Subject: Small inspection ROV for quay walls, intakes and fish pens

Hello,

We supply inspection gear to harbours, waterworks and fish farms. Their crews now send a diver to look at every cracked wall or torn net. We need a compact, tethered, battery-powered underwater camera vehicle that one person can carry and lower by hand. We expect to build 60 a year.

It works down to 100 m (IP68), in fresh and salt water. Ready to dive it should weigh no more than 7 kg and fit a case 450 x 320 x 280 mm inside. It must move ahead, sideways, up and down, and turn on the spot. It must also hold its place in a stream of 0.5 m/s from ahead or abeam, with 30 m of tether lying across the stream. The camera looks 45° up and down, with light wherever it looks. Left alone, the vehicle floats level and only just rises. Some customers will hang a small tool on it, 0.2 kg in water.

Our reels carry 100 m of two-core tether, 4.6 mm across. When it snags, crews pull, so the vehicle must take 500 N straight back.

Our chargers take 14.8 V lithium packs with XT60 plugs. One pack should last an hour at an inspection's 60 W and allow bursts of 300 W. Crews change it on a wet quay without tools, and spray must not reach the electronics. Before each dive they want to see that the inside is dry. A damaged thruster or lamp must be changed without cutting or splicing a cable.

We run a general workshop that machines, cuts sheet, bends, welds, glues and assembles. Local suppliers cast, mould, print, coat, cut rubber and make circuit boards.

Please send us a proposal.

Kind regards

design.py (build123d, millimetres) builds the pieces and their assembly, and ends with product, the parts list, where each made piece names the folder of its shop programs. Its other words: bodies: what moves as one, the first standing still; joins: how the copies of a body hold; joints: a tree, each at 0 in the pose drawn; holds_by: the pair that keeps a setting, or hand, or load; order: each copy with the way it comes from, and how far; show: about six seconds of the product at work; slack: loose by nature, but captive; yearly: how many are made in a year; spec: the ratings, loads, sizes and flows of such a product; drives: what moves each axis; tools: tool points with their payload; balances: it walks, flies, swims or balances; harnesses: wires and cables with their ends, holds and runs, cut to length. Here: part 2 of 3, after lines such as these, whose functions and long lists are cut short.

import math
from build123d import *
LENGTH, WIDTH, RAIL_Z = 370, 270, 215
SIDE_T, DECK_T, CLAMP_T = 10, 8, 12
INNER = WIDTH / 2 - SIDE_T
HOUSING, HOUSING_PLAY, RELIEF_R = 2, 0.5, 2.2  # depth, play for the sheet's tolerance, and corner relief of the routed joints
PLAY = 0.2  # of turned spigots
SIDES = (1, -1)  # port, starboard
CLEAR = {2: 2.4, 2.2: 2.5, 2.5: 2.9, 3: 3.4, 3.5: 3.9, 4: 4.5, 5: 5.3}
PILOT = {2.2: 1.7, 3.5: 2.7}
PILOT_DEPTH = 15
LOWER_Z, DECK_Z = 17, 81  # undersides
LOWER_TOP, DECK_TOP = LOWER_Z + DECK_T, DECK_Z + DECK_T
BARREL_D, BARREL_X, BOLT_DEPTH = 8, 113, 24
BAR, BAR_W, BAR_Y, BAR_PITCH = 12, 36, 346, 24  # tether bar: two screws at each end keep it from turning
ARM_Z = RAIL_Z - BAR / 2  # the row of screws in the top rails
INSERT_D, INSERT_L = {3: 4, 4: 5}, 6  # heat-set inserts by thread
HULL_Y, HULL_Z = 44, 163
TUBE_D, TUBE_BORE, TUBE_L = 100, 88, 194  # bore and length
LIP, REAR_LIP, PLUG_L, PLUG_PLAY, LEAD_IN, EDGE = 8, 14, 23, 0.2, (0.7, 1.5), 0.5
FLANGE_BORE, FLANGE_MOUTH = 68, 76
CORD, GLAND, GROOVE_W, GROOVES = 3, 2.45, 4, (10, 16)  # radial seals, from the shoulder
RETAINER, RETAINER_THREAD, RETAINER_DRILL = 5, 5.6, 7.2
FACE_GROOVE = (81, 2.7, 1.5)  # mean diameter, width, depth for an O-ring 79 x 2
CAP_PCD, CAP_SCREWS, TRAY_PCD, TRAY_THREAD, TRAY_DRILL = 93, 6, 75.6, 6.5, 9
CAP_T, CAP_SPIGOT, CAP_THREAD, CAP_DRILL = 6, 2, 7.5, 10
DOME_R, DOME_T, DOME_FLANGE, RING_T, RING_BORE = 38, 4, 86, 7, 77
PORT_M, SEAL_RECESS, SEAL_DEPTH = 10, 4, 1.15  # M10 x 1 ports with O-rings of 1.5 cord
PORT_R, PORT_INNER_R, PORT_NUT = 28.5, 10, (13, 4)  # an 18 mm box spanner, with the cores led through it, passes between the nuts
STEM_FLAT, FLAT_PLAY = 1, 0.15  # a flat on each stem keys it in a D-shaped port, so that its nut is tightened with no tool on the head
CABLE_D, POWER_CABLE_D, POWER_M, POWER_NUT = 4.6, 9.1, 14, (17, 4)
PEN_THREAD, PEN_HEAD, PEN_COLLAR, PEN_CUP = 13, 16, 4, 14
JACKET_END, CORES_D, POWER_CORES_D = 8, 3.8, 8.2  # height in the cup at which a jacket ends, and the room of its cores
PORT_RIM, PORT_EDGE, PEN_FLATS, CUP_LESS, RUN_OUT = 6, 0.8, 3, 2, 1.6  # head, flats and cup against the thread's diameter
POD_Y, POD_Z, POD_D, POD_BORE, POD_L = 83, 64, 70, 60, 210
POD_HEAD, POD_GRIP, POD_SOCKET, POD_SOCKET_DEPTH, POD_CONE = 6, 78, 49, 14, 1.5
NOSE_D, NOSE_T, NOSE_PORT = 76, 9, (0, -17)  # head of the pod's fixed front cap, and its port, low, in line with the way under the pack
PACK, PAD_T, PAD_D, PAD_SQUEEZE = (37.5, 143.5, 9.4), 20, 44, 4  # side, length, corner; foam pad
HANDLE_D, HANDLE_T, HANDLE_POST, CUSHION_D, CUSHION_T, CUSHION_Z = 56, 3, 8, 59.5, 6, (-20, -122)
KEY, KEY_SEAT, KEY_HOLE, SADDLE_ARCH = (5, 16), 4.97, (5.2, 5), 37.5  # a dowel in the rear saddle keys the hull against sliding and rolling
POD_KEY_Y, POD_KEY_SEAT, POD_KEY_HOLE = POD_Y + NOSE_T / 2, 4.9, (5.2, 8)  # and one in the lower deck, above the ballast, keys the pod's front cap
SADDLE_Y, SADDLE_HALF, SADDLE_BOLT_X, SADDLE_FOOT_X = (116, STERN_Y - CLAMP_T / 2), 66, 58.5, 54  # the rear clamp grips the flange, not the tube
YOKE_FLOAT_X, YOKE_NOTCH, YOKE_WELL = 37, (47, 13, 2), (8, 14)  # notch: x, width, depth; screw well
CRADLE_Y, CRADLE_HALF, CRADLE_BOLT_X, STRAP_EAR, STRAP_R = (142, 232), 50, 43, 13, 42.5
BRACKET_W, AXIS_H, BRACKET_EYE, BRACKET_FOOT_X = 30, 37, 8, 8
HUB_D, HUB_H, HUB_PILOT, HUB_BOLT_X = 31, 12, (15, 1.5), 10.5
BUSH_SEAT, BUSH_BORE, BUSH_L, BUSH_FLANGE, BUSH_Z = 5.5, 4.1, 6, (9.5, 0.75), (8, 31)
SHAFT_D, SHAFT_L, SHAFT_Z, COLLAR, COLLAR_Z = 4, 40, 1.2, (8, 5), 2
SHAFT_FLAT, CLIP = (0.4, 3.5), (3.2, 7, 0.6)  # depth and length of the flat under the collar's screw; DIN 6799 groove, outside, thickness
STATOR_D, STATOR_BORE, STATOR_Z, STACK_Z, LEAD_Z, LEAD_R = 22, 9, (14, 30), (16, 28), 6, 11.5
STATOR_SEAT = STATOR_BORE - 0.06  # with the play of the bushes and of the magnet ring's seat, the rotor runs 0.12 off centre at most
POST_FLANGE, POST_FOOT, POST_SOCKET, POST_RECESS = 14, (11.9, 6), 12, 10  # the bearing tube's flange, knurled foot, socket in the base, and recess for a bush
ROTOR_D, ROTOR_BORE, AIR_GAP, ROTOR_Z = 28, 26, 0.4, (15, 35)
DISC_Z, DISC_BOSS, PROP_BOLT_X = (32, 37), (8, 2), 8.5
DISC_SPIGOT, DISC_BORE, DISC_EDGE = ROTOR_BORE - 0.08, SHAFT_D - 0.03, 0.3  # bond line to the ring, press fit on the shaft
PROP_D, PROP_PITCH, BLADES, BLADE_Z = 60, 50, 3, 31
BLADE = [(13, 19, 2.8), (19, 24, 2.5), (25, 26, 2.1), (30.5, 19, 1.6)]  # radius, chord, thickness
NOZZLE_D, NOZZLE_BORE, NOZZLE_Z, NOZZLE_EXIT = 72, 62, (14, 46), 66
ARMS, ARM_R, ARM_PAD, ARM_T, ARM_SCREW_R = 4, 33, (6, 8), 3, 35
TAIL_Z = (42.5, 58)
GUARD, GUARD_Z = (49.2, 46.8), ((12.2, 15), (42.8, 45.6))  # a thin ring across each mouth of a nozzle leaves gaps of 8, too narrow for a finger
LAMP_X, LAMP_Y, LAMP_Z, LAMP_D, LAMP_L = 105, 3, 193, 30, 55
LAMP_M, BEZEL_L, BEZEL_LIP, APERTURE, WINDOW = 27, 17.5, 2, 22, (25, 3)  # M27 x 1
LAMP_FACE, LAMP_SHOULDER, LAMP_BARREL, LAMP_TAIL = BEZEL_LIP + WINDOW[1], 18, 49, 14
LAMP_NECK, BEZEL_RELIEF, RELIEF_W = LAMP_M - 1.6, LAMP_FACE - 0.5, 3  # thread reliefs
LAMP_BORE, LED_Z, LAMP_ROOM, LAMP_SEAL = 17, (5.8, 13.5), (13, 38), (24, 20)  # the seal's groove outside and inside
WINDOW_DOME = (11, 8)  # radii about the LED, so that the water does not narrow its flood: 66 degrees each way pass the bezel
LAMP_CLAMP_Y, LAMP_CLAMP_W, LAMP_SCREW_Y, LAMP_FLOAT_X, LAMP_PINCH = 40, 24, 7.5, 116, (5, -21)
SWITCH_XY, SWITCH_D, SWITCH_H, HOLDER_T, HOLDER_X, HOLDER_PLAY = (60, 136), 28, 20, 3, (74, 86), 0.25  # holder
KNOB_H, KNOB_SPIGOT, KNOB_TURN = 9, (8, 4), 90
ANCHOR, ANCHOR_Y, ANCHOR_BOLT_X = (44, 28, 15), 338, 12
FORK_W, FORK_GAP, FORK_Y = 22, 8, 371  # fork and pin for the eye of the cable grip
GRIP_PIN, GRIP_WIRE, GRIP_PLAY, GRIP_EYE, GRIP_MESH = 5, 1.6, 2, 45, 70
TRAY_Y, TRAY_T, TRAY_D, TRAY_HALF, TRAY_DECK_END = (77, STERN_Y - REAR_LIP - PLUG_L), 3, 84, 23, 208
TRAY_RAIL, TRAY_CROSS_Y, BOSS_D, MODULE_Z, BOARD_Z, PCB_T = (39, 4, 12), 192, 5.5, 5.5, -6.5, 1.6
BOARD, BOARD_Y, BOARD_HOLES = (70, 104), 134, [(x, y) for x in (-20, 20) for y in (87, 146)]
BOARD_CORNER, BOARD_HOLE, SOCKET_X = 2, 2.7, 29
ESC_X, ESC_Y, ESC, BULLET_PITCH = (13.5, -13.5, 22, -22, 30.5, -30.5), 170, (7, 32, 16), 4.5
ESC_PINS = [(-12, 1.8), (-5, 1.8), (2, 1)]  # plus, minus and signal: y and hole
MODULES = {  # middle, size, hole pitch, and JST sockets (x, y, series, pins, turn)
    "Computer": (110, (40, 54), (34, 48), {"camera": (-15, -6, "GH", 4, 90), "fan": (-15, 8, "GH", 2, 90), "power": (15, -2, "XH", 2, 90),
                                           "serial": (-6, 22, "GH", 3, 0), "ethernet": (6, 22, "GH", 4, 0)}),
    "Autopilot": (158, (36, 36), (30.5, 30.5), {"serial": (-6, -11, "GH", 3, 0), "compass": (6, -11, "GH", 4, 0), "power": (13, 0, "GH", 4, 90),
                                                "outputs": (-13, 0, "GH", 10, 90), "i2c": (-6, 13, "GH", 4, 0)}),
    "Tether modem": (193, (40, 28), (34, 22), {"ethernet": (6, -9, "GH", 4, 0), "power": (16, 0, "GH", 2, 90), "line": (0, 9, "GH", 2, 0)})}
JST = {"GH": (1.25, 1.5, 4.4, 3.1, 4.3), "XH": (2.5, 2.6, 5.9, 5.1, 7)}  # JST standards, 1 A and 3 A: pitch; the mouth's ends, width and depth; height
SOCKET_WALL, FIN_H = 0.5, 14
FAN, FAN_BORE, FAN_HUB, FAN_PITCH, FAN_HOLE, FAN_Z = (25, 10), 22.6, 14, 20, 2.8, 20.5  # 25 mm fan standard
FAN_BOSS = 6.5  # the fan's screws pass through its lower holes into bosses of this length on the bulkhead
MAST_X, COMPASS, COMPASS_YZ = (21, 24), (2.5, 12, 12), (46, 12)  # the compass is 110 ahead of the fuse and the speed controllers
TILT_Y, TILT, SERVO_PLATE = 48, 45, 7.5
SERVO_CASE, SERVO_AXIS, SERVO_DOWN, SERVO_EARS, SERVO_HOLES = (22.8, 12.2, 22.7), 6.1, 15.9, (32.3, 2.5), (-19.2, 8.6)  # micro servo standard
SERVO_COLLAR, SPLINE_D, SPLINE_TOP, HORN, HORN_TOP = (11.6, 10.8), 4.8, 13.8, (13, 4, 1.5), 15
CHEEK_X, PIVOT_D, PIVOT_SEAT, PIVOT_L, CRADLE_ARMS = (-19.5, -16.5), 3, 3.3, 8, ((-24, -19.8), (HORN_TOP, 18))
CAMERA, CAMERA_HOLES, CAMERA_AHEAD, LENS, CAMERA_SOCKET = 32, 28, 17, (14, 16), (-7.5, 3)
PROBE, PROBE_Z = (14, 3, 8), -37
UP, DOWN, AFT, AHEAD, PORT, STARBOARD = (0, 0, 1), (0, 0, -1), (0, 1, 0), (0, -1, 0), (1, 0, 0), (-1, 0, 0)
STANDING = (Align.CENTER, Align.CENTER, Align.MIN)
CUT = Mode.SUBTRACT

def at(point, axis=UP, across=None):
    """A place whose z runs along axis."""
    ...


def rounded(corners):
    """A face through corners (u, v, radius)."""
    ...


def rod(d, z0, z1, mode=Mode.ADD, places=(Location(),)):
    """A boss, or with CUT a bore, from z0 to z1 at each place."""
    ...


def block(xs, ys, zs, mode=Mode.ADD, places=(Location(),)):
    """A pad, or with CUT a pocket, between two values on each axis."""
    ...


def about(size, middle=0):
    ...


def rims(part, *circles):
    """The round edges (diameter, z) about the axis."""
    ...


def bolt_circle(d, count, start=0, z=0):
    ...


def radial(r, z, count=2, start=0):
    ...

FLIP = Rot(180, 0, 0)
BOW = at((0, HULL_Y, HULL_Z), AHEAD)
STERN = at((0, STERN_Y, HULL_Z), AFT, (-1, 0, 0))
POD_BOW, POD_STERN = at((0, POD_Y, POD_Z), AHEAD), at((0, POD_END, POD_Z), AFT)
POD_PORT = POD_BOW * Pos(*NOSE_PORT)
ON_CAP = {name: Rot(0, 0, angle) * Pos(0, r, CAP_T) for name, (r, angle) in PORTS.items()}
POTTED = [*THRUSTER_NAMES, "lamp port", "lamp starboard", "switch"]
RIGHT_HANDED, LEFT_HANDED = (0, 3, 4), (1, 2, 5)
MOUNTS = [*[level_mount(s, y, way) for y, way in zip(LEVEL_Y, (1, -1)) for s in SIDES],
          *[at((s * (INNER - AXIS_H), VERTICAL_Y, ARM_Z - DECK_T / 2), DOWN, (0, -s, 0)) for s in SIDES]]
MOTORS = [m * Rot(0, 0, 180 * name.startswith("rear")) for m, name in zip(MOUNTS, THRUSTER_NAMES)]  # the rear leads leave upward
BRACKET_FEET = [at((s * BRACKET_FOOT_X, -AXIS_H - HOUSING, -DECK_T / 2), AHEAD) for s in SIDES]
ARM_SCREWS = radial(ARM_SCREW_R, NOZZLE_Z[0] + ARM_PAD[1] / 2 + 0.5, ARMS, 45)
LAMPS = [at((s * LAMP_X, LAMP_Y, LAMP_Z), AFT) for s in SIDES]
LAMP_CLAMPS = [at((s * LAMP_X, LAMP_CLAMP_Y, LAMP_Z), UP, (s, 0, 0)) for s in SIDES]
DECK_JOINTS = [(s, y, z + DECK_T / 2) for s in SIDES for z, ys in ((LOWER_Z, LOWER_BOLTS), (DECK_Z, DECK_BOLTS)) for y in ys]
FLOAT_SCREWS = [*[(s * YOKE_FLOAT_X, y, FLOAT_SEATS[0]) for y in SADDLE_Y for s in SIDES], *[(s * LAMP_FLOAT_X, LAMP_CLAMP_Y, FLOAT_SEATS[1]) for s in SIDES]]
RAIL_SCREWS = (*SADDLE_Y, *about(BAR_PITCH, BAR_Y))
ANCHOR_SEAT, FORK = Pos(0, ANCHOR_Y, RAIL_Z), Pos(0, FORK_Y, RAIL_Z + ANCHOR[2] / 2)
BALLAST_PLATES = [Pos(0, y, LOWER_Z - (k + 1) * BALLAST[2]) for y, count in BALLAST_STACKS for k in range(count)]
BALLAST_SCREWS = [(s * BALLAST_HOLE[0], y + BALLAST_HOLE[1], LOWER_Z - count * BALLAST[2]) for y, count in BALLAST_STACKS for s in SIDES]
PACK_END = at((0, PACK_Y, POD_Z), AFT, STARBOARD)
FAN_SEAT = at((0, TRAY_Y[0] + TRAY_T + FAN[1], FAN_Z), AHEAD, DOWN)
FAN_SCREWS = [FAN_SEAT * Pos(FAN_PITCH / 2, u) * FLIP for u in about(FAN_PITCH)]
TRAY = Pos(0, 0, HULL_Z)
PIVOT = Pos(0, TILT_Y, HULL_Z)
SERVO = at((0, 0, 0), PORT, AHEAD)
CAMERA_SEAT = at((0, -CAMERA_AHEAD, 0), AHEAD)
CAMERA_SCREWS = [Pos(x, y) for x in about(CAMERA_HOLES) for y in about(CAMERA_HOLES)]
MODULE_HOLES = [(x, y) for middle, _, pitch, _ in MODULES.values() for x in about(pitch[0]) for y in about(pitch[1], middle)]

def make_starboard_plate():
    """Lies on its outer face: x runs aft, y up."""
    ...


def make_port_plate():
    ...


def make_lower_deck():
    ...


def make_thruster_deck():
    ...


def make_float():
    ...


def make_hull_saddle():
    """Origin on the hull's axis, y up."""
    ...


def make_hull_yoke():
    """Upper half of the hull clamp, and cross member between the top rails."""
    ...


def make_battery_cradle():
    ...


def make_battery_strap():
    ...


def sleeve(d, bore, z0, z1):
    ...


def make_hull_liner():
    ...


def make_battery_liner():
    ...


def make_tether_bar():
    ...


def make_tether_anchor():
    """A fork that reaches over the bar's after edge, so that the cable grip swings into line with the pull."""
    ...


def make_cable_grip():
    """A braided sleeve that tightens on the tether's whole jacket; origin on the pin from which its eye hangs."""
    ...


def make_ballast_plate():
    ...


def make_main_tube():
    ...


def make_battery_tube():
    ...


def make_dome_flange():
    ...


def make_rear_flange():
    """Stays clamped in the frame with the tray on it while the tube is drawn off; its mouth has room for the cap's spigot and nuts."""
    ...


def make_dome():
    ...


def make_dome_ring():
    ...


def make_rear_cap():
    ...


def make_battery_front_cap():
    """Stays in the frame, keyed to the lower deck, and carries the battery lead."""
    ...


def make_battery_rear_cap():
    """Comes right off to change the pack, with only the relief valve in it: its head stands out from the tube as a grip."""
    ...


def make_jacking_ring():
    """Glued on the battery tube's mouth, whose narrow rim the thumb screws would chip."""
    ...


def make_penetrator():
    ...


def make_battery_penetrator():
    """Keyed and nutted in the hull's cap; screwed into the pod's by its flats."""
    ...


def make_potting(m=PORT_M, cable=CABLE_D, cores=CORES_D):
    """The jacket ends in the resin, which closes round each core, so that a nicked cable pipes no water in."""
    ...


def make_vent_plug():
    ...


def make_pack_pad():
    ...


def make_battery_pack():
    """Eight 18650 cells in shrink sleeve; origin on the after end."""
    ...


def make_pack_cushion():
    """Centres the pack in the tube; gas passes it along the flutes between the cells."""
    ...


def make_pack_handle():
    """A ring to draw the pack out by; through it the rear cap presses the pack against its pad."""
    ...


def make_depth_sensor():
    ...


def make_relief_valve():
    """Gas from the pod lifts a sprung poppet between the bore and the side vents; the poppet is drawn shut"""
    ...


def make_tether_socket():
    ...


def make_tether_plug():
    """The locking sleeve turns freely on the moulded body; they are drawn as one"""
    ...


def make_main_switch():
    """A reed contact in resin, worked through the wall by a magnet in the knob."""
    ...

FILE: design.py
def make_switch_knob():
    low = SWITCH_H - KNOB_H
    with BuildPart() as knob:
        rod(SWITCH_D, low + PLAY, SWITCH_H)
        chamfer(rims(knob, (SWITCH_D, SWITCH_H)), PORT_EDGE)
        rod(KNOB_SPIGOT[0] + 0.1, low, low + KNOB_SPIGOT[1], CUT)
        with BuildSketch(Plane.XY.offset(SWITCH_H)):  # finger hollows beside a bar
            Circle(SWITCH_D / 2 - 2)
            Rectangle(4, SWITCH_D, mode=CUT)
        extrude(amount=-4, mode=CUT)
    return knob.part


def make_switch_holder():
    """Origin under the switch's head; the flange lies on the front yoke's after face.
    The stem slides into the slot from astern with its nut and potted lead on; one flank keys its flat, and the float's well shuts the switch in."""
    face = SADDLE_Y[0] + CLAMP_T / 2 - SWITCH_XY[1]
    far = HOLDER_X[1] + 5 - SWITCH_XY[0]
    r = PORT_M / 2 + HOLDER_PLAY
    flat = STEM_FLAT - r
    with BuildPart() as holder:
        with BuildSketch():
            add(rounded([(-9, face, 0), (far, face, 0), (far, face + 5, 2), (11, 10, 6), (r, 10, 1), (r, -r, r), (flat, -r, 2), (flat, 10, 1), (-9, 10, 3)]))
        extrude(amount=-HOLDER_T)
        block((-9, far), (face, face + HOLDER_T), (-BAR, 0))
        screws = [at((x - SWITCH_XY[0], face + HOLDER_T, ARM_Z - RAIL_Z), AFT) for x in HOLDER_X]
        rod(CLEAR[3.5], -HOLDER_T, 0, CUT, screws)
        rod(7.4, 0, 30, CUT, screws)
    return holder.part


# ================================================================ thrusters
def make_thruster_bracket():
    with BuildPart() as bracket:
        with BuildSketch():
            Circle(BRACKET_W / 2)
            Rectangle(BRACKET_W, AXIS_H + HOUSING, align=(Align.CENTER, Align.MAX))
            Circle(BRACKET_EYE / 2, mode=CUT)
            with GridLocations(2 * HUB_BOLT_X, 0, 2, 1):
                Circle(CLEAR[3] / 2, mode=CUT)
        extrude(amount=-DECK_T)
        rod(HUB_PILOT[0] + 0.4, -HOUSING, 0, CUT)
        rod(PILOT[3.5], -PILOT_DEPTH, 0, CUT, BRACKET_FEET)
    return bracket.part


def motor_base():
    with BuildPart() as base:
        Cylinder(HUB_D / 2, HUB_H, align=STANDING)
        rod(HUB_PILOT[0], -HUB_PILOT[1], 0)
        rod(POST_SOCKET, -HUB_PILOT[1], HUB_H, CUT)  # takes the bearing tube, and behind it the shaft's collar
        chamfer(rims(base, (HUB_D, 0), (HUB_PILOT[0], -HUB_PILOT[1]), (POST_SOCKET, HUB_H)), 0.4)
        rod(INSERT_D[3], 0, INSERT_L + 1.5, CUT, bolt_circle(2 * HUB_BOLT_X, 2))
        rod(3, 0, HUB_D, CUT, [at((0, 0, COLLAR_Z + COLLAR[1] / 2), AFT)])  # key hole for the collar's screw
        block(about(6.6), (-HUB_D, -7.2), (LEAD_Z - 3.3, HUB_H), CUT)  # way for the lead
    return base.part


def make_thruster_base():
    lip, (pad_w, pad_l) = NOZZLE_Z[0], ARM_PAD
    with BuildPart() as arm:  # a streamlined strut, swept toward the nozzle
        for r, z, chord in ((HUB_D / 2 - 2, HUB_H / 2 - 1, 9), (ARM_R - 4, lip + pad_l / 2 - 0.5, 6.5)):
            with BuildSketch(Plane.YZ.offset(r)):
                with Locations((0, z)):
                    SlotOverall(chord, ARM_T, rotation=90)
        loft()
        block((ARM_R - 6, ARM_R), about(pad_w), (lip, lip + pad_l))
    with BuildPart() as base:
        add(motor_base())
        with PolarLocations(0, ARMS, 45):
            add(arm.part)
        add(sleeve(*GUARD, *GUARD_Z[0]))
        rod(PILOT[2.2], -7.2, 0, CUT, ARM_SCREWS)
    return base.part


def make_bearing_tube():
    """Centres the stator on the bushes: its seat and their bore run true to each other."""
    foot, end = POST_FOOT[0], HUB_H - POST_FOOT[1]
    with BuildPart() as tube:
        rod(foot, end, HUB_H)
        rod(POST_FLANGE, HUB_H, STATOR_Z[0])
        rod(STATOR_SEAT, STATOR_Z[0], BUSH_Z[1])
        rod(POST_RECESS, end, BUSH_Z[0], CUT)
        rod(BUSH_SEAT, *BUSH_Z, CUT)
        chamfer(rims(tube, (foot, end), (STATOR_SEAT, BUSH_Z[1]), *[(BUSH_SEAT, z) for z in BUSH_Z]), DISC_EDGE)
    return tube.part


def make_nozzle():
    (lip, end), bore, outside = NOZZLE_Z, NOZZLE_BORE / 2, NOZZLE_D / 2
    with BuildPart() as nozzle:
        with BuildSketch(Plane.XZ):
            add(rounded([(outside - 3, lip, 1.5), (outside, lip, 1.5), (outside, lip + 12, 30), (NOZZLE_EXIT / 2, end, 0.6), (bore, end, 0.6), (bore, lip + 6, 12)]))
            with BuildLine():  # tail cone, hollow toward the propeller
                Polyline((0, TAIL_Z[1]), (0, TAIL_Z[1] - 5), (HUB_D / 2 - 3, TAIL_Z[0]), (HUB_D / 2, TAIL_Z[0]))
                RadiusArc((HUB_D / 2, TAIL_Z[0]), (0, TAIL_Z[1]), -22)
            make_face()
        revolve(axis=Axis.Z)
        block((HUB_D / 2 - 2.5, bore + 1), about(2), (TAIL_Z[0] + 0.2, end - 0.3), places=bolt_circle(0, 4))  # struts
        add(sleeve(*GUARD, *GUARD_Z[1]))
        block((bore - 3, ARM_R), about(ARM_PAD[0] + 0.4), (lip - 1, lip + ARM_PAD[1]), CUT, bolt_circle(0, ARMS, 45))
        rod(CLEAR[2.2], -4, 0, CUT, ARM_SCREWS)
        rod(4.8, 0, 2, CUT, ARM_SCREWS)
    return nozzle.part


def make_right_propeller():
    top = DISC_Z[1] + DISC_BOSS[1]
    with BuildPart() as blade:
        for r, chord, thickness in BLADE:
            with BuildSketch(Plane.YZ.offset(r)):
                with Locations((0, BLADE_Z)):
                    Ellipse(chord / 2, thickness / 2, rotation=math.degrees(math.atan(PROP_PITCH / (2 * math.pi * r))))
        loft()
        rod(PROP_D, 0, 2 * top, Mode.INTERSECT)
    with BuildPart() as propeller:
        rod(ROTOR_D + 3.5, ROTOR_Z[0], top)
        fillet(rims(propeller, (ROTOR_D + 3.5, top)), 1)
        with PolarLocations(0, BLADES, 60):
            add(blade.part)
        rod(ROTOR_D + 0.4, ROTOR_Z[0], DISC_Z[1], CUT)
        chamfer(rims(propeller, (ROTOR_D + 0.4, ROTOR_Z[0])), EDGE)
        rod(DISC_BOSS[0] + 0.3, DISC_Z[1], top, CUT)
        rod(CLEAR[2.5], DISC_Z[1], top, CUT, bolt_circle(2 * PROP_BOLT_X, 2))
    return propeller.part


def make_left_propeller():
    with BuildPart() as propeller:
        add(make_right_propeller())
        mirror(about=Plane.XZ, mode=Mode.REPLACE)
    return propeller.part


def make_rotor_disc():
    top = DISC_Z[1] + DISC_BOSS[1]
    with BuildPart() as disc:
        rod(ROTOR_D, ROTOR_Z[1], DISC_Z[1])
        rod(DISC_SPIGOT, DISC_Z[0], ROTOR_Z[1])
        rod(DISC_BOSS[0], DISC_Z[1], top)
        rod(DISC_BORE, DISC_Z[0], top, CUT)
        chamfer(rims(disc, (DISC_SPIGOT, DISC_Z[0]), (ROTOR_D, DISC_Z[1]), (DISC_BOSS[0], top), (DISC_BORE, DISC_Z[0])), DISC_EDGE)
        rod(2.5, *DISC_Z, CUT, bolt_circle(2 * PROP_BOLT_X, 2))
    return disc.part


def make_stator():
    with BuildPart() as stator:  # nine wound teeth under epoxy, and the moulded root of the lead
        rod(STATOR_BORE + 3.5, *STATOR_Z)
        block((5, 9.6), about(3.8), (STATOR_Z[0], STATOR_Z[1]), places=bolt_circle(0, 9, 30))
        with BuildSketch(Plane.XY.offset(STACK_Z[0])):
            Circle(STATOR_D / 2)
            Circle(STATOR_D / 2 - 1.5, mode=CUT)
            with PolarLocations(STATOR_D / 2, 9, 10):
                Rectangle(4, 1.5, mode=CUT)
        extrude(amount=STACK_Z[1] - STACK_Z[0])
        block(about(6), (-LEAD_R, -7.5), (LEAD_Z - 3, STATOR_Z[0]))
        rod(STATOR_BORE, *STATOR_Z, CUT)
        chamfer(rims(stator, (STATOR_BORE, STATOR_Z[0])), 0.4)
    return stator.part


def make_magnet_ring():
    with BuildPart() as ring:
        add(sleeve(ROTOR_D, ROTOR_BORE, *ROTOR_Z))
        block((STATOR_D / 2 + AIR_GAP, ROTOR_BORE / 2 + 0.2), about(5), STACK_Z, places=bolt_circle(0, 12))
    return ring.part


def make_bush():
    with BuildPart() as bush:
        rod(BUSH_FLANGE[0], 0, BUSH_FLANGE[1])
        rod(BUSH_SEAT + 0.03, BUSH_FLANGE[1] - BUSH_L, 0)
        chamfer(bush.edges().sort_by(Axis.Z)[0], 0.3)
        Hole(BUSH_BORE / 2)
    return bush.part


def make_rotor_shaft():
    groove = DISC_Z[1] + DISC_BOSS[1]
    with BuildPart() as shaft:
        rod(SHAFT_D, SHAFT_Z, SHAFT_Z + SHAFT_L)
        chamfer(rims(shaft, (SHAFT_D, SHAFT_Z), (SHAFT_D, SHAFT_Z + SHAFT_L)), 0.3)
        add(sleeve(2 * SHAFT_D, CLIP[0], groove, groove + CLIP[2] + 0.05), mode=CUT)
        block(about(SHAFT_D), (SHAFT_D / 2 - SHAFT_FLAT[0], SHAFT_D), about(SHAFT_FLAT[1], COLLAR_Z + COLLAR[1] / 2), CUT)
    return shaft.part


def make_rotor_clip():
    groove, outside, thickness = CLIP
    with BuildPart() as clip:
        add(sleeve(outside, groove, 0, thickness))
        block((0, outside), about(0.85 * groove), (0, thickness), CUT)
    return clip.part


def make_collar():
    with BuildPart() as collar:
        add(sleeve(COLLAR[0], SHAFT_D + 0.02, 0, COLLAR[1]))
        rod(2.5, 0, COLLAR[0], CUT, [at((0, 0, COLLAR[1] / 2), AFT)])
    return collar.part


# ================================================================ lamps
def make_lamp_body():
    with BuildPart() as body:
        with BuildSketch(Plane.XZ):
            Polygon((0, LAMP_FACE), (LAMP_M / 2, LAMP_FACE), (LAMP_M / 2, LAMP_SHOULDER), (LAMP_D / 2, LAMP_SHOULDER), (LAMP_D / 2, LAMP_BARREL),
                    (LAMP_TAIL / 2, LAMP_L), (0, LAMP_L), align=None)
            with Locations((LAMP_M / 2, LAMP_SHOULDER - RELIEF_W / 2)):
                Rectangle(LAMP_M - LAMP_NECK, RELIEF_W, mode=CUT)  # thread relief
        revolve(axis=Axis.Z)
        chamfer(rims(body, (LAMP_M, LAMP_FACE)), EDGE)
        add(sleeve(*LAMP_SEAL, LAMP_FACE, LAMP_FACE + SEAL_DEPTH), mode=CUT)
        rod(LAMP_BORE, LAMP_FACE, LED_Z[1], CUT)
        rod(LAMP_ROOM[0], LED_Z[1], LAMP_ROOM[1], CUT)
        rod(CABLE_D + PLAY, LAMP_ROOM[1], LAMP_L, CUT)
        rod(PORT_M - 2, LAMP_L - PEN_CUP, LAMP_L, CUT)
    return body.part


def make_lamp_bezel():
    with BuildPart() as bezel:
        add(sleeve(LAMP_D, APERTURE, 0, BEZEL_L))
        rod(WINDOW[0] + PLAY, BEZEL_LIP, BEZEL_L, CUT)
        rod(LAMP_M, BEZEL_RELIEF, BEZEL_L, CUT)
        rod(LAMP_M + PLAY, BEZEL_RELIEF, BEZEL_RELIEF + RELIEF_W, CUT)  # thread relief
        chamfer(rims(bezel, (LAMP_D, 0), (APERTURE, 0)), EDGE)
    return bezel.part


def make_lamp_window():
    """A flanged dome with the LED at its centre."""
    outer, inner = WINDOW_DOME
    with BuildPart() as glass:
        with BuildSketch(Plane.XZ):
            with Locations((0, LAMP_FACE)):
                Circle(outer)
                Rectangle(outer, outer, align=(Align.MIN, Align.MAX), mode=Mode.INTERSECT)
                Rectangle(WINDOW[0] / 2, WINDOW[1], align=(Align.MIN, Align.MAX))
                Circle(inner, mode=CUT)
        revolve(axis=Axis.Z)
    return glass.part


def make_led_module():
    with BuildPart() as module:
        rod(LAMP_BORE - 0.1, *LED_Z)
        block(about(5), about(5), (LED_Z[0] - 0.8, LED_Z[0]))
        with Locations((0, 0, LED_Z[0] - 0.8)):
            Sphere(2.2)
    return module.part


def make_lamp_clamp():
    """Origin on the lamp's axis; +x is the side plate, and the float lies on its top."""
    back, top, r = INNER - LAMP_X, RAIL_Z - LAMP_Z, LAMP_D / 2 + 3.5
    half, low = LAMP_PINCH
    with BuildPart() as clamp:
        with BuildSketch(Plane.XZ):
            Circle(r)
            add(rounded([(2, 4, 0), (back, 4, 1), (back, top, 0), (2, top, 3)]))
            Circle(LAMP_D / 2, mode=CUT)
        extrude(amount=LAMP_CLAMP_W / 2, both=True)
        block((-half, half + 2), about(10), (low - 4.5, -r + 2))  # pinch lugs
        block(about(1.5), about(LAMP_CLAMP_W), (low - 5, 0), CUT)
        pinch = [at((0, 0, low), PORT)]
        rod(CLEAR[3], -half, 0, CUT, pinch)
        rod(INSERT_D[3], 0, half + 2, CUT, pinch)
        rod(PILOT[3.5], -11, 0, CUT, [at((back, s * LAMP_SCREW_Y, ARM_Z - LAMP_Z), PORT) for s in SIDES])
        rod(INSERT_D[4], -INSERT_L - 1.5, 0, CUT, [Pos(LAMP_FLOAT_X - LAMP_X, 0, top)])
    return clamp.part


# ================================================================ electronics
def make_tray():
    (front, rear), (rail_x, rail_w, rail_h) = TRAY_Y, TRAY_RAIL
    servo = Pos(0, TILT_Y, 0) * SERVO
    with BuildPart() as tray:
        with BuildSketch(Plane.XZ.offset(-front)):  # front bulkhead, which rests in the tube's bore
            Circle(TRAY_D / 2)
            with Locations((0, FAN_Z)):  # the air goes aft over the computer to the wet flange and cap
                Circle(FAN_BORE / 2, mode=CUT)
            with Locations((0, -18)):  # and returns between the speed controllers
                RectangleRounded(54, 23, 9, mode=CUT)
            with Locations((-23, 15.5)):  # camera and servo leads
                RectangleRounded(17, 18, 5, mode=CUT)
            with Locations((31, COMPASS_YZ[1])):  # compass lead
                Circle(5, mode=CUT)
        extrude(amount=-TRAY_T)
        rod(BOSS_D, -FAN[1] - FAN_BOSS, -FAN[1], places=FAN_SCREWS)
        rod(PILOT[2.2], -FAN[1] - FAN_BOSS, -FAN[1], CUT, FAN_SCREWS)
        with BuildSketch(Plane.YZ.offset(MAST_X[0])):  # compass mast
            (nose, _), (low, high) = about(COMPASS[1], COMPASS_YZ[0]), about(COMPASS[2], COMPASS_YZ[1])
            add(rounded([(nose, low, 1), (front, low, 0), (front, high, 0), (nose, high, 1)]))
        extrude(amount=MAST_X[1] - MAST_X[0])
        with BuildSketch(Plane.XZ.offset(-rear)):  # ring on the rear flange
            Circle(TRAY_D / 2 - 1)
            Circle(FLANGE_BORE / 2, mode=CUT)
            with PolarLocations(TRAY_PCD / 2, 4, 45):
                Circle(CLEAR[3] / 2, mode=CUT)
        extrude(amount=TRAY_T)
        block(about(2 * TRAY_HALF), (front + TRAY_T, TRAY_DECK_END), about(TRAY_T))
        block(about(2 * rail_x), about(8, TRAY_CROSS_Y), about(TRAY_T))
        block(about(rail_w), (front, rear), about(rail_h), places=[Pos(s * rail_x, 0) for s in SIDES])
        with BuildSketch():  # air passes under each module
            for middle, (width, length), _, _ in MODULES.values():
                with Locations((0, middle)):
                    RectangleRounded(width - 18, length - 14, 4)
        extrude(amount=TRAY_T, both=True, mode=CUT)
        upper, lower = [Pos(x, y, MODULE_Z) for x, y in MODULE_HOLES], [at((x, y, BOARD_Z), DOWN) for x, y in BOARD_HOLES]
        rod(BOSS_D, -MODULE_Z, 0, places=upper + lower)
        rod(PILOT[2.2], -5.8, 0, CUT, upper + lower)
        with BuildSketch(Plane.YZ):  # servo plate: its seat is open at the top, so the servo drops in with its lead
            add(rounded([(TILT_Y - 12, -12, 11.8), (front, -12, 0), (front, 5, 0), (TILT_Y - 12, 5, 5)]))
        extrude(amount=-SERVO_PLATE)
        block((SERVO_AXIS - SERVO_CASE[0] - 0.25, SERVO_AXIS + 0.25), about(SERVO_CASE[1] + 0.5), (-SERVO_PLATE, 0), CUT, [servo])
        rod(PILOT[2.2], -SERVO_PLATE, 0, CUT, [servo * Pos(x, 0) for x in SERVO_HOLES])
        with BuildSketch(Plane.YZ.offset(CHEEK_X[0])):  # cheek for the pivot pin
            add(rounded([(TILT_Y - 5, -5, 4), (front, -6, 0), (front, 6, 0), (TILT_Y - 5, 5, 4)]))
            with Locations((TILT_Y, 0)):
                Circle(PIVOT_D / 2 + 0.2, mode=CUT)
        extrude(amount=CHEEK_X[1] - CHEEK_X[0])
    return tray.part


def make_camera_cradle():
    """Origin on the tilt axis."""
    (left, _), (horn, right) = CRADLE_ARMS
    seats = [CAMERA_SEAT * p for p in CAMERA_SCREWS]
    with BuildPart() as cradle:
        with BuildSketch(Plane(CAMERA_SEAT)):
            RectangleRounded(CAMERA + 2, CAMERA + 2, 3)
            with Locations(((left + right) / 2, 0)):
                Rectangle(right - left, 10)
            with Locations((0, 6)):
                RectangleRounded(CAMERA - 9, CAMERA + 2, 2, mode=CUT)
        extrude(amount=-3)
        rod(4.8, -5.5, 0, places=seats)
        for x0, x1 in CRADLE_ARMS:
            with BuildSketch(Plane.YZ.offset(x0)):
                Circle(5)
                Rectangle(CAMERA_AHEAD, 10, align=(Align.MAX, Align.CENTER))
            extrude(amount=x1 - x0)
        block((horn - 2, horn), (-CAMERA_AHEAD, -6), about(10))
        block((horn - 2, horn), (-HORN[0] - 0.5, 0), about(HORN[1] + 0.3), CUT)  # keys the horn
        axis = [at((0, 0, 0), PORT)]
        rod(CLEAR[2], horn, right, CUT, axis)
        rod(PIVOT_SEAT, *CRADLE_ARMS[0], CUT, axis)
        rod(PILOT[2.2], -5.5, 0, CUT, seats)
    return cradle.part


def make_camera():
    with BuildPart() as camera:
        with BuildSketch():
            RectangleRounded(CAMERA, CAMERA, 2)
        extrude(amount=PCB_T)
        rod(CLEAR[2], 0, PCB_T, CUT, CAMERA_SCREWS)
        block(about(16), about(16), (PCB_T, PCB_T + 4))
        rod(12, PCB_T, PCB_T + LENS[1])
        rod(LENS[0], PCB_T + LENS[1] - 5, PCB_T + LENS[1])
        rod(LENS[0] - 4, PCB_T + LENS[1] - 1, PCB_T + LENS[1], CUT)
        block(about(7, CAMERA_SOCKET[0]), (CAMERA_SOCKET[1] - 4, CAMERA_SOCKET[1]), (-4.6, 0))
    return camera.part


def make_servo_case():
    length, width, height = SERVO_CASE
    middle = SERVO_AXIS - length / 2
    with BuildPart() as case:
        block(about(length, middle), about(width), (-SERVO_DOWN, height - SERVO_DOWN))
        block(about(SERVO_EARS[0], middle), about(width), (0, SERVO_EARS[1]))
        rod(CLEAR[2], 0, SERVO_EARS[1], CUT, [Pos(x, 0) for x in SERVO_HOLES])
        rod(SERVO_COLLAR[0], 0, SERVO_COLLAR[1])
        rod(5.6, 0, SERVO_COLLAR[1], places=[Pos(-6.6, 0)])
        rod(SPLINE_D + 0.1, SERVO_COLLAR[1] - 4, SERVO_COLLAR[1], CUT)
    return case.part


def make_servo_output():
    with BuildPart() as output:
        rod(SPLINE_D, SERVO_COLLAR[1] - 4, SPLINE_TOP)
        rod(2, SPLINE_TOP - 5, SPLINE_TOP, CUT)
    return output.part


def make_servo_horn():
    reach, width, thickness = HORN
    with BuildPart() as horn:
        rod(SPLINE_D + 2.4, SERVO_COLLAR[1] + 0.5, HORN_TOP)
        block((0, reach), about(width), (HORN_TOP - thickness, HORN_TOP))
        rod(SPLINE_D, SERVO_COLLAR[1], SPLINE_TOP, CUT)
        rod(2.2, SPLINE_TOP, HORN_TOP, CUT)
    return horn.part


def make_module(name):
    """A bought board with its processor and upright JST sockets."""
    _, size, pitch, sockets = MODULES[name]
    with BuildPart() as module:
        with BuildSketch():
            RectangleRounded(*size, 2.5)
            with GridLocations(*pitch, 2, 2):
                Circle(CLEAR[2.2] / 2, mode=CUT)
        extrude(amount=PCB_T)
        block(about(9), about(9), (PCB_T, PCB_T + 1.2))
        if name == "Computer":  # heat sink
            block(about(19), about(24), (PCB_T + 1.2, PCB_T + 3))
            block(about(1), about(24), (PCB_T + 3, PCB_T + 3 + FIN_H), places=[Pos(3 * k, 0) for k in range(-3, 4)])
        for x, y, series, pins, turn in sockets.values():
            step, ends, width, depth, height = JST[series]
            seat, length = [Location((x, y, PCB_T), turn)], step * pins + ends
            block(about(length + 2 * SOCKET_WALL), about(width + 2 * SOCKET_WALL), (0, height), places=seat)
            block(about(length), about(width), (height - depth, height), CUT, seat)
    return module.part


def make_power_board():
    """Hangs under the tray with its parts downward."""
    with BuildPart() as board:
        with BuildSketch():
            RectangleRounded(*BOARD, BOARD_CORNER)
            with Locations(*[(x, y - BOARD_Y) for x, y in BOARD_HOLES]):
                Circle(BOARD_HOLE / 2, mode=CUT)
        extrude(amount=PCB_T)
        for y, d in ESC_PINS:
            rod(d, 0, PCB_T, CUT, [Pos(x, ESC_Y + y - BOARD_Y) for x in ESC_X])
    return board.part


def make_speed_controller():
    thick, length, height = ESC
    with BuildPart() as esc:  # stands on its edge; three sockets for 2 mm bullets, which pass the ports and their nuts, look aft
        block(about(PCB_T), about(length), (0, height))
        for y, d in ESC_PINS:
            rod(d - 0.3, -PCB_T - 0.8, 0, places=[Pos(0, y)])
        block(about(4), (-length / 2, length / 2 - 10), (0, 2))
        block(about(thick - 2), (-length / 2 + 2, length / 2 - 10), (3, height - 1))
        block(about(thick), (length / 2 - 8, length / 2), about(13.4, height / 2 + 1))
        rod(2, -6, 0, CUT, [at((0, length / 2, height / 2 + 1 + k * BULLET_PITCH), AFT) for k in (-1, 0, 1)])
    return esc.part


def make_leak_probe():
    with BuildPart() as probe:
        Box(*PROBE)
    return probe.part


def make_compass():
    with BuildPart() as compass:
        Box(*COMPASS)
    return compass.part


def make_fan_frame():
    """The air leaves at z = 0, past the struts."""
    side, depth = FAN
    with BuildPart() as frame:
        with BuildSketch():
            RectangleRounded(side, side, 2)
            Circle(FAN_BORE / 2, mode=CUT)
            with GridLocations(FAN_PITCH, FAN_PITCH, 2, 2):
                Circle(FAN_HOLE / 2, mode=CUT)
        extrude(amount=depth)
        rod(FAN_HUB, 0, 1.8)
        block((0, side / 2), about(3.4), (0, 1.8), places=bolt_circle(0, 3, 30))
    return frame.part


def make_fan_rotor():
    low, high = 2.2, FAN[1] - 0.5
    with BuildPart() as rotor:
        rod(FAN_HUB, low, high)
        block((FAN_HUB / 2 - 1.5, FAN_BORE / 2 - 0.8), about(8), about(0.7), places=[p * Rot(40, 0, 0) for p in bolt_circle(0, 7, 0, (low + high) / 2)])
    return rotor.part


# ================================================================ standard parts
def make_screw(kind, m, length):
    head_d, head_h = {"ISO4762": {2: (3.8, 2), 2.5: (4.5, 2.5), 3: (5.5, 3), 4: (7, 4), 5: (8.5, 5)}, "ISO7380": {3: (5.7, 1.65), 4: (7.6, 2.2)},
                      "TAPPING": {2.2: (4.2, 1.8), 3.5: (6.6, 2.9)}}[kind][m]
    with BuildPart() as screw:
        Cylinder(head_d / 2, head_h, align=STANDING)
        fillet(rims(screw, (head_d, head_h)), head_h * {"ISO4762": 0.1, "ISO7380": 0.85, "TAPPING": 0.5}[kind])
        rod(m, -length, 0)
        chamfer(rims(screw, (m, -length)), m * (0.35 if kind == "TAPPING" else 0.12))
        with BuildSketch(Plane.XY.offset(head_h)):
            RegularPolygon(m * (0.4 if kind == "ISO4762" else 0.32), 6, major_radius=False)
        extrude(amount=-0.55 * head_h, mode=CUT)
    return screw.part


def make_set_screw():
    with BuildPart() as screw:
        rod(2.5, -3, 0)
        with BuildSketch():
            RegularPolygon(0.65, 6, major_radius=False)
        extrude(amount=-1.2, mode=CUT)
    return screw.part


def make_thumb_screw():
    with BuildPart() as screw:
        rod(3, -8, 0)
        rod(6, 0, 5)
        rod(12, 5, 7.5)
        chamfer(rims(screw, (3, -8), (12, 5), (12, 7.5)), 0.3)
    return screw.part


def make_nut(m, flats, height):
    with BuildPart() as nut:
        with BuildSketch():
            RegularPolygon(flats / 2, 6, major_radius=False, rotation=30)
        extrude(amount=height)
        Hole(m / 2)
    return nut.part


def make_lock_nut():
    with BuildPart() as nut:
        add(make_nut(GRIP_PIN, 8, 4.7))
        add(sleeve(7.5, GRIP_PIN, 4.7, 6.2))
    return nut.part


def make_insert(m):
    return sleeve(INSERT_D[m], m, -INSERT_L, 0)


def make_barrel_nut():
    with BuildPart() as nut:
        Cylinder(BARREL_D / 2, DECK_T)
        rod(4, *about(BARREL_D), CUT, [at((0, 0, 0), PORT)])
        block(about(BARREL_D), about(1.2), (DECK_T / 2 - 1, DECK_T / 2), CUT)
    return nut.part


def make_pin(d, length):
    with BuildPart() as pin:
        Cylinder(d / 2, length, align=STANDING)
        chamfer(rims(pin, (d, 0), (d, length)), 0.3)
    return pin.part


def make_o_ring(bore, cord):
    with BuildPart() as ring:
        Torus((bore + cord) / 2, cord / 2)
    return ring.part


# Propeller, collar, motor and horn screws are fitted with a plastic-safe thread lock, and all other stainless screws in aluminium with PTFE jointing paste.
SCREWS = {"Deck screw": ("ISO7380", 4, 30), "Rail screw": ("ISO7380", 4, 20), "Foot screw": ("TAPPING", 3.5, 19), "Holder screw": ("TAPPING", 3.5, 13),
          "Yoke screw": ("ISO4762", 4, 50), "Strap screw": ("ISO4762", 4, 60), "Ballast screw": ("ISO7380", 4, 16), "Tether screw": ("ISO7380", 4, 25),
          "Float screw": ("ISO7380", 4, 25), "Short float screw": ("ISO7380", 4, 12), "Dome screw": ("ISO4762", 3, 14), "Cap screw": ("ISO4762", 3, 12),
          "Retaining screw": ("ISO7380", 3, 10), "Pod screw": ("ISO7380", 3, 8), "Tray screw": ("ISO4762", 3, 8), "Motor screw": ("ISO7380", 3, 14),
          "Propeller screw": ("ISO4762", 2.5, 6), "Nozzle screw": ("TAPPING", 2.2, 6.5), "Board screw": ("TAPPING", 2.2, 6.5),
          "Servo screw": ("TAPPING", 2.2, 9.5), "Pinch screw": ("ISO4762", 3, 12), "Horn screw": ("ISO4762", 2, 8), "Fan screw": ("TAPPING", 2.2, 16),
          "Fork screw": ("ISO4762", GRIP_PIN, 30)}

O_RINGS = {"Hull O-ring": (83, CORD), "Pod O-ring": (55, CORD), "Face O-ring": (79, 2), "Port O-ring": (10.5, 1.5), "Battery O-ring": (14.5, 1.5), "Lamp O-ring": (LAMP_SEAL[1], 1.5)}

if __name__ == "__main__":
    def each(piece, places):
        return [place * piece for place in places]

    screw = {name: make_screw(*size) for name, size in SCREWS.items()}
    o_ring = {name: make_o_ring(*size) for name, size in O_RINGS.items()}
    seal_seat = Pos(0, 0, -SEAL_DEPTH / 2)
    hull_clamps = [at((0, y, HULL_Z), AHEAD) for y in SADDLE_Y]
    pod_clamps = [at((0, y, POD_Z), AHEAD) for y in CRADLE_Y]
    hull_ends = [BOW * Pos(0, 0, -LIP), STERN * Pos(0, 0, -REAR_LIP)]
    pod_ends = [POD_BOW * Pos(0, 0, -NOSE_T), POD_STERN * Pos(0, 0, -POD_HEAD)]
    power_ports = [POD_PORT, STERN * ON_CAP["battery"]]
    nut_seat = Pos(0, 0, -CAP_T - CAP_SPIGOT) * FLIP
    switch = Pos(*SWITCH_XY, RAIL_Z)
    insert = make_insert(3)
    assembly = Compound(children=[
        at((-WIDTH / 2, 0, 0), PORT) * make_starboard_plate(),  # Starboard plate-1
        at((WIDTH / 2, 0, 0), PORT) * make_port_plate(),  # Port plate-1
        Location((0, 0, LOWER_Z)) * make_lower_deck(),  # Lower deck-1
        Location((0, 0, DECK_Z)) * make_thruster_deck(),  # Thruster deck-1
        *each(make_barrel_nut(), [Pos(s * BARREL_X, y, z) for s, y, z in DECK_JOINTS]),  # Barrel nut
        *each(screw["Deck screw"], [at((s * WIDTH / 2, y, z), (s, 0, 0)) for s, y, z in DECK_JOINTS]),  # Deck screw
        *each(screw["Rail screw"], [at((s * WIDTH / 2, y, ARM_Z), (s, 0, 0)) for s in SIDES for y in RAIL_SCREWS]),  # Rail screw
        Location((0, 0, RAIL_Z)) * make_float(),  # Float-1
        *each(sleeve(9, 4.3, 0, 0.8), [Pos(x, y, RAIL_Z + z) for x, y, z in FLOAT_SCREWS]),  # Float washer
        *each(screw["Float screw"], [Pos(x, y, RAIL_Z + z + 0.8) for x, y, z in FLOAT_SCREWS[:4]]),  # Float screw
        *each(screw["Short float screw"], [Pos(x, y, RAIL_Z + z + 0.8) for x, y, z in FLOAT_SCREWS[4:]]),  # Short float screw
        *each(make_ballast_plate(), BALLAST_PLATES),  # Ballast plate
        *each(screw["Ballast screw"], [at(p, DOWN) for p in BALLAST_SCREWS]),  # Ballast screw
        *each(make_insert(4), [Pos(x, y, LOWER_TOP) for x, y, _ in BALLAST_SCREWS]),  # Ballast insert
        Location((0, BAR_Y, ARM_Z)) * make_tether_bar(),  # Tether bar-1
        ANCHOR_SEAT * make_tether_anchor(),  # Tether anchor-1
        FORK * make_cable_grip(),  # Cable grip-1
        FORK * at((-FORK_W / 2, 0, 0), STARBOARD) * screw["Fork screw"],  # Fork screw-1
        FORK * at((FORK_W / 2, 0, 0), PORT) * make_lock_nut(),  # Fork nut-1
        *each(screw["Tether screw"], [Pos(s * ANCHOR_BOLT_X, BAR_Y, RAIL_Z + ANCHOR[2]) for s in SIDES]),  # Tether screw

        *each(make_hull_saddle(), hull_clamps),  # Hull saddle
        *each(make_hull_yoke(), hull_clamps),  # Hull yoke
        *each(make_hull_liner(), [c * Rot(0, 0, turn) for turn in (180, 0) for c in hull_clamps]),  # Hull liner
        Location((0, SADDLE_Y[1], POD_Z + SADDLE_ARCH)) * make_pin(*KEY),  # Hull key-1
        *each(screw["Yoke screw"], [Pos(s * SADDLE_BOLT_X, y, RAIL_Z - YOKE_WELL[1]) for y in SADDLE_Y for s in SIDES]),  # Yoke screw
        at((0, HULL_Y + LIP, HULL_Z), AFT) * make_main_tube(),  # Main tube-1
        BOW * make_dome_flange(),  # Dome flange-1
        STERN * make_rear_flange(),  # Rear flange-1
        *each(o_ring["Hull O-ring"], [end * Pos(0, 0, -z - GROOVE_W / 2) for end in hull_ends for z in GROOVES]),  # Hull O-ring
        *each(o_ring["Face O-ring"], [end * Pos(0, 0, -FACE_GROOVE[2] / 2) for end in (BOW, STERN)]),  # Face O-ring
        *each(screw["Retaining screw"], [end * p for end in hull_ends for p in radial(TUBE_D / 2, -RETAINER)]),  # Retaining screw
        BOW * make_dome(),  # Dome-1
        BOW * make_dome_ring(),  # Dome ring-1
        *each(screw["Dome screw"], [BOW * p for p in bolt_circle(CAP_PCD, CAP_SCREWS, 30, RING_T)]),  # Dome screw
        STERN * make_rear_cap(),  # Rear cap-1
        *each(screw["Cap screw"], [STERN * p for p in bolt_circle(CAP_PCD, CAP_SCREWS, 0, CAP_T)]),  # Cap screw
        *each(make_penetrator(), [STERN * ON_CAP[name] for name in POTTED]),  # Penetrator
        *each(make_potting(), [*[STERN * ON_CAP[name] for name in POTTED], *[lamp * Pos(0, 0, LAMP_L - PEN_HEAD) for lamp in LAMPS]]),  # Potting
        STERN * ON_CAP["sensor"] * make_depth_sensor(),  # Depth sensor-1
        STERN * ON_CAP["tether"] * make_tether_socket(),  # Tether socket-1
        STERN * ON_CAP["tether"] * make_tether_plug(),  # Tether plug-1
        STERN * ON_CAP["vent"] * make_vent_plug(),  # Vent plug-1
        *each(o_ring["Port O-ring"], [*[STERN * ON_CAP[name] * seal_seat for name in (*POTTED, "sensor", "tether", "vent")], POD_STERN * seal_seat]),  # Port O-ring
        *each(make_nut(PORT_M, *PORT_NUT), [*[STERN * ON_CAP[name] * nut_seat for name in (*POTTED, "sensor", "tether")], switch * Pos(0, 0, -HOLDER_T) * FLIP]),  # Port nut
        power_ports[1] * nut_seat * make_nut(POWER_M, *POWER_NUT),  # Battery nut-1

        *each(make_battery_cradle(), pod_clamps),  # Battery cradle
        *each(make_battery_strap(), pod_clamps),  # Battery strap
        *each(make_battery_liner(), [c * Rot(0, 0, turn) for turn in (180, 0) for c in pod_clamps]),  # Battery liner
        *each(screw["Strap screw"], [at((s * CRADLE_BOLT_X, y, LOWER_Z), DOWN) for y in CRADLE_Y for s in SIDES]),  # Strap screw
        Location((0, POD_KEY_Y, LOWER_Z)) * make_pin(*KEY),  # Pod key-1
        at((0, POD_Y + NOSE_T, POD_Z), AFT) * make_battery_tube(),  # Battery tube-1
        at((0, POD_Y + NOSE_T + POD_L, POD_Z), AFT) * make_jacking_ring(),  # Jacking ring-1
        POD_BOW * make_battery_front_cap(),  # Battery front cap-1
        POD_STERN * make_battery_rear_cap(),  # Battery rear cap-1
        *each(o_ring["Pod O-ring"], [end * Pos(0, 0, -z - GROOVE_W / 2) for end in pod_ends for z in GROOVES]),  # Pod O-ring
        *each(screw["Pod screw"], [pod_ends[0] * p for p in radial(POD_D / 2, -RETAINER)]),  # Pod screw
        *each(make_thumb_screw(), [pod_ends[1] * p for p in radial(POD_D / 2, -RETAINER)]),  # Thumb screw
        POD_STERN * make_relief_valve(),  # Relief valve-1
        PACK_END * make_battery_pack(),  # Battery pack-1
        PACK_END * make_pack_handle(),  # Pack handle-1
        *each(make_pack_cushion(), [PACK_END * Pos(0, 0, z) for z in CUSHION_Z]),  # Pack cushion
        pod_ends[0] * Pos(0, 0, POD_SOCKET_DEPTH - PLUG_L - PAD_T) * make_pack_pad(),  # Pack pad-1
        *each(make_battery_penetrator(), power_ports),  # Battery penetrator
        *each(make_potting(POWER_M, POWER_CABLE_D, POWER_CORES_D), power_ports),  # Battery potting
        *each(o_ring["Battery O-ring"], [port * seal_seat for port in power_ports]),  # Battery O-ring

        *each(make_thruster_bracket(), MOUNTS),  # Thruster bracket
        *each(make_thruster_base(), MOTORS),  # Thruster base
        *each(make_bearing_tube(), MOTORS),  # Bearing tube
        *each(make_stator(), MOTORS),  # Stator
        *each(make_magnet_ring(), MOTORS),  # Magnet ring
        *each(make_rotor_disc(), MOTORS),  # Rotor disc
        *each(make_rotor_shaft(), MOTORS),  # Rotor shaft
        *each(make_rotor_clip(), [m * Pos(0, 0, DISC_Z[1] + DISC_BOSS[1]) for m in MOTORS]),  # Rotor clip
        *each(make_bush(), [m * p for m in MOTORS for p in (Pos(0, 0, BUSH_Z[0]) * FLIP, Pos(0, 0, BUSH_Z[1]))]),  # Bush
        *each(make_collar(), [m * Pos(0, 0, COLLAR_Z) for m in MOTORS]),  # Collar
        *each(make_set_screw(), [m * at((0, SHAFT_D / 2 - SHAFT_FLAT[0] + 3, COLLAR_Z + COLLAR[1] / 2), AFT) for m in MOTORS]),  # Collar screw
        *each(make_right_propeller(), [MOTORS[k] for k in RIGHT_HANDED]),  # Right propeller
        *each(make_left_propeller(), [MOTORS[k] for k in LEFT_HANDED]),  # Left propeller
        *each(screw["Propeller screw"], [m * p for m in MOTORS for p in bolt_circle(2 * PROP_BOLT_X, 2, 0, DISC_Z[1] + DISC_BOSS[1])]),  # Propeller screw
        *each(make_nozzle(), MOTORS),  # Nozzle
        *each(screw["Nozzle screw"], [m * p for m in MOTORS for p in ARM_SCREWS]),  # Nozzle screw
        *each(insert, [m * p * FLIP for m in MOTORS for p in bolt_circle(2 * HUB_BOLT_X, 2)]),  # Insert
        *each(screw["Motor screw"], [m * p * FLIP for m in MOTORS for p in bolt_circle(2 * HUB_BOLT_X, 2, 0, -DECK_T)]),  # Motor screw
        *each(screw["Foot screw"], [m * p * Pos(0, 0, (DECK_T if k < 4 else SIDE_T) - HOUSING) for k, m in enumerate(MOUNTS) for p in BRACKET_FEET]),  # Foot screw
        *each(screw["Foot screw"], [at((s * SADDLE_FOOT_X, y, DECK_Z), DOWN) for y in SADDLE_Y for s in SIDES]),  # Foot screw
        *each(screw["Foot screw"], [at((s * WIDTH / 2, y, ARM_Z), (s, 0, 0)) for s in SIDES for y in about(2 * LAMP_SCREW_Y, LAMP_CLAMP_Y)]),  # Foot screw

        *each(make_lamp_body(), LAMPS),  # Lamp body
        *each(make_lamp_bezel(), LAMPS),  # Lamp bezel
        *each(make_lamp_window(), LAMPS),  # Lamp window
        *each(make_led_module(), LAMPS),  # LED module
        *each(o_ring["Lamp O-ring"], [lamp * Pos(0, 0, LAMP_FACE + SEAL_DEPTH / 2) for lamp in LAMPS]),  # Lamp O-ring
        *each(make_lamp_clamp(), LAMP_CLAMPS),  # Lamp clamp
        *each(insert, [c * at((LAMP_PINCH[0] + 2, 0, LAMP_PINCH[1]), PORT) for c in LAMP_CLAMPS]),  # Insert
        *each(screw["Pinch screw"], [c * at((-LAMP_PINCH[0], 0, LAMP_PINCH[1]), (-1, 0, 0)) for c in LAMP_CLAMPS]),  # Pinch screw
        *each(make_insert(4), [Pos(x, y, RAIL_Z) for x, y, _ in FLOAT_SCREWS[4:]]),  # Float insert
        switch * Rot(0, 0, 180) * make_main_switch(),  # Main switch-1
        switch * make_switch_knob(),  # Switch knob-1
        switch * make_switch_holder(),  # Switch holder-1
        *each(screw["Holder screw"], [at((x, SADDLE_Y[0] + CLAMP_T / 2 + HOLDER_T, ARM_Z), AFT) for x in HOLDER_X]),  # Holder screw

        TRAY * make_tray(),  # Tray-1
        TRAY * at((0, BOARD_Y, BOARD_Z), DOWN, (-1, 0, 0)) * make_power_board(),  # Power board-1
        *each(make_speed_controller(), [TRAY * at((x, ESC_Y, BOARD_Z - PCB_T), DOWN, (-1, 0, 0)) for x in ESC_X]),  # Speed controller
        TRAY * Pos(0, MODULES["Computer"][0], MODULE_Z) * make_module("Computer"),  # Computer-1
        TRAY * Pos(0, MODULES["Autopilot"][0], MODULE_Z) * make_module("Autopilot"),  # Autopilot-1
        TRAY * Pos(0, MODULES["Tether modem"][0], MODULE_Z) * make_module("Tether modem"),  # Tether modem-1
        TRAY * Pos(0, TRAY_Y[0] + TRAY_T + PROBE[1] / 2, PROBE_Z) * make_leak_probe(),  # Leak probe-1
        TRAY * Pos(MAST_X[1] + COMPASS[0] / 2, *COMPASS_YZ) * make_compass(),  # Compass-1
        TRAY * FAN_SEAT * make_fan_frame(),  # Fan frame-1
        TRAY * FAN_SEAT * make_fan_rotor(),  # Fan rotor-1
        *each(screw["Fan screw"], [TRAY * p for p in FAN_SCREWS]),  # Fan screw
        *each(screw["Tray screw"], [STERN * p * FLIP for p in bolt_circle(TRAY_PCD, 4, 45, -REAR_LIP - PLUG_L - TRAY_T)]),  # Tray screw
        *each(screw["Board screw"], [TRAY * Pos(x, y, MODULE_Z + PCB_T) for x, y in MODULE_HOLES]),  # Board screw
        *each(screw["Board screw"], [TRAY * at((x, y, BOARD_Z - PCB_T), DOWN) for x, y in BOARD_HOLES]),  # Board screw
        *each(screw["Servo screw"], [PIVOT * SERVO * Pos(x, 0, SERVO_EARS[1]) for x in SERVO_HOLES]),  # Servo screw
        *each(screw["Board screw"], [PIVOT * CAMERA_SEAT * p * Pos(0, 0, PCB_T) for p in CAMERA_SCREWS]),  # Board screw
        PIVOT * SERVO * make_servo_case(),  # Servo case-1
        PIVOT * SERVO * make_servo_output(),  # Servo output-1
        PIVOT * SERVO * make_servo_horn(),  # Servo horn-1
        PIVOT * SERVO * Pos(0, 0, CRADLE_ARMS[1][1]) * screw["Horn screw"],  # Horn screw-1
        PIVOT * SERVO * Pos(0, 0, CHEEK_X[1] - PIVOT_L) * make_pin(PIVOT_D, PIVOT_L),  # Pivot pin-1
        PIVOT * make_camera_cradle(),  # Camera cradle-1
        PIVOT * CAMERA_SEAT * make_camera(),  # Camera-1
    ])


# ================================================================ product
def point(place, *local):
    return [round(v, 3) for v in (place * Pos(*local)).position]


def way(place, *local):
    return [round(v, 6) for v in (place * Pos(*local)).position - place.position]


def copies(name, first, last=None):
    return [f"{name}-{k}" for k in range(first, (last or first) + 1)]


def put(what, direction=None, travel=30):
    return {"put": [what] if isinstance(what, str) else what, **({"from": list(direction), "travel": travel} if direction else {})}


def poured(what):
    return {"put": what, "in_place": "poured"}


def thread(male, d, pitch, start, end):
    return {"male": male, "d": d, "pitch": pitch, "from": list(start), "to": list(end)}


def fine(male, d, z0, z1):
    return [thread(male, d, 1, (0, 0, z0), (0, 0, z1))]


def bought(what, material, finish, grams, **more):
    return {"bought": what, "material": material, "finish": finish, "grams": grams, **more}


BASES = copies("Thruster base", 1, len(MOTORS))
PROPELLERS = {**{k: f"Right propeller-{n}" for n, k in enumerate(RIGHT_HANDED, 1)}, **{k: f"Left propeller-{n}" for n, k in enumerate(LEFT_HANDED, 1)}}


def thruster_steps(k):
    n, motor = k + 1, MOTORS[k]
    out, back = way(motor, 0, 0, 1), way(motor, 0, 0, -1)
    nozzle = [put(f"Nozzle-{n}", out, 40), *[put(f"Nozzle screw-{ARMS * k + j}", way(motor * p, 0, 0, 1), 10) for j, p in enumerate(ARM_SCREWS, 1)]]
    return [{"group": f"rotor {n}", "steps": [put(f"Rotor disc-{n}"), put(f"Rotor shaft-{n}", back), put(f"Rotor clip-{n}", way(motor, -1, 0, 0)),
                                              put(f"Magnet ring-{n}", back, 40)]},
            {"group": f"thruster {n}", "steps": [
                put(BASES[k]), put(copies("Insert", 2 * n - 1, 2 * n), back, 12), put(f"Bearing tube-{n}", out), put(f"Stator-{n}", out), put(f"Bush-{2 * n - 1}", back, 20),
                put(f"Bush-{2 * n}", out, 10), put(f"@rotor {n}", out, 40), put(f"Collar-{n}", back, 15), put(f"Collar screw-{n}", way(motor, 0, 1, 0), 20),
                put(PROPELLERS[k], out), put(copies("Propeller screw", 2 * n - 1, 2 * n), out, 10), *nozzle,
                put(f"Thruster bracket-{n}", back, 10), put(copies("Motor screw", 2 * n - 1, 2 * n), back, 20)]}]


def lamp_steps(n):
    s = SIDES[n - 1]
    return [{"group": f"lamp {n}", "steps": [put(f"Lamp body-{n}"), *[put(f"{name}-{n}", AHEAD) for name in ("LED module", "Lamp O-ring", "Lamp window", "Lamp bezel")],
                                             poured([f"Potting-{len(POTTED) + n}"])]},
            {"group": f"lamp clamp {n}", "steps": [put(f"Lamp clamp-{n}"), put(f"Insert-{12 + n}", (s, 0, 0)), put(f"Float insert-{n}", UP),
                                                   put(f"@lamp {n}", AHEAD, 40), put(f"Pinch screw-{n}", (-s, 0, 0))]}]


def lined(half, n, liner, side):
    return {"group": f"{half.lower()} {n}", "steps": [put(f"{half}-{n}"), put(liner, side, 60)]}


def potted(bolt, resin, n):
    """Poured on its lead at the bench, cup upward, and pressure-tested: unit, lead and penetrator are changed as one."""
    return {"group": f"{bolt.lower()} {n}", "steps": [put(f"{bolt}-{n}"), poured([f"{resin}-{n}"])]}


def yoke_steps(n, yoke):
    return [put(yoke, UP, 60), put(copies("Yoke screw", 2 * n - 1, 2 * n), UP, 70), put(f"Rail screw-{n}", PORT), put(f"Rail screw-{n + 4}", STARBOARD)]


ORDER = [
    *[step for k in range(6) for step in thruster_steps(k)], *lamp_steps(1), *lamp_steps(2),
    {"group": "switch", "steps": [put(["Main switch-1", "Switch knob-1"]), put("Port nut-12", DOWN)]},  # the nut goes over the lead before that is potted, and stays slack
    *[potted("Penetrator", "Potting", n + 1) for n in range(len(POTTED))], *[potted("Battery penetrator", "Battery potting", n) for n in (1, 2)],
    *[step for n in (1, 2) for step in (lined("Hull saddle", n, f"Hull liner-{n}", UP), lined("Hull yoke", n, f"Hull liner-{n + 2}", DOWN),
                                        lined("Battery cradle", n, f"Battery liner-{n}", UP), lined("Battery strap", n, f"Battery liner-{n + 2}", DOWN))],
    {"group": "pod bow", "steps": [put("Battery front cap-1"), put(copies("Pod O-ring", 1, 2), AFT), put("Battery O-ring-1", AHEAD),
                                   put("@battery penetrator 1", AHEAD), put("Pack pad-1", AFT)]},  # the lead turns with its penetrator, as both its ends are still free
    {"group": "pod stern", "steps": [put("Battery rear cap-1"), put(copies("Pod O-ring", 3, 4), AHEAD), put("Port O-ring-13", AFT), put("Relief valve-1", AFT)]},
    {"group": "pod", "steps": [put("Battery tube-1"), put("Jacking ring-1", AFT), put("@pod bow", AHEAD, 40), put("Pod screw-1", PORT), put("Pod screw-2", STARBOARD)]},
    {"group": "pack", "steps": [put("Battery pack-1"), put("Pack cushion-1", AFT), put("Pack cushion-2", AHEAD), put("Pack handle-1", AFT)]},
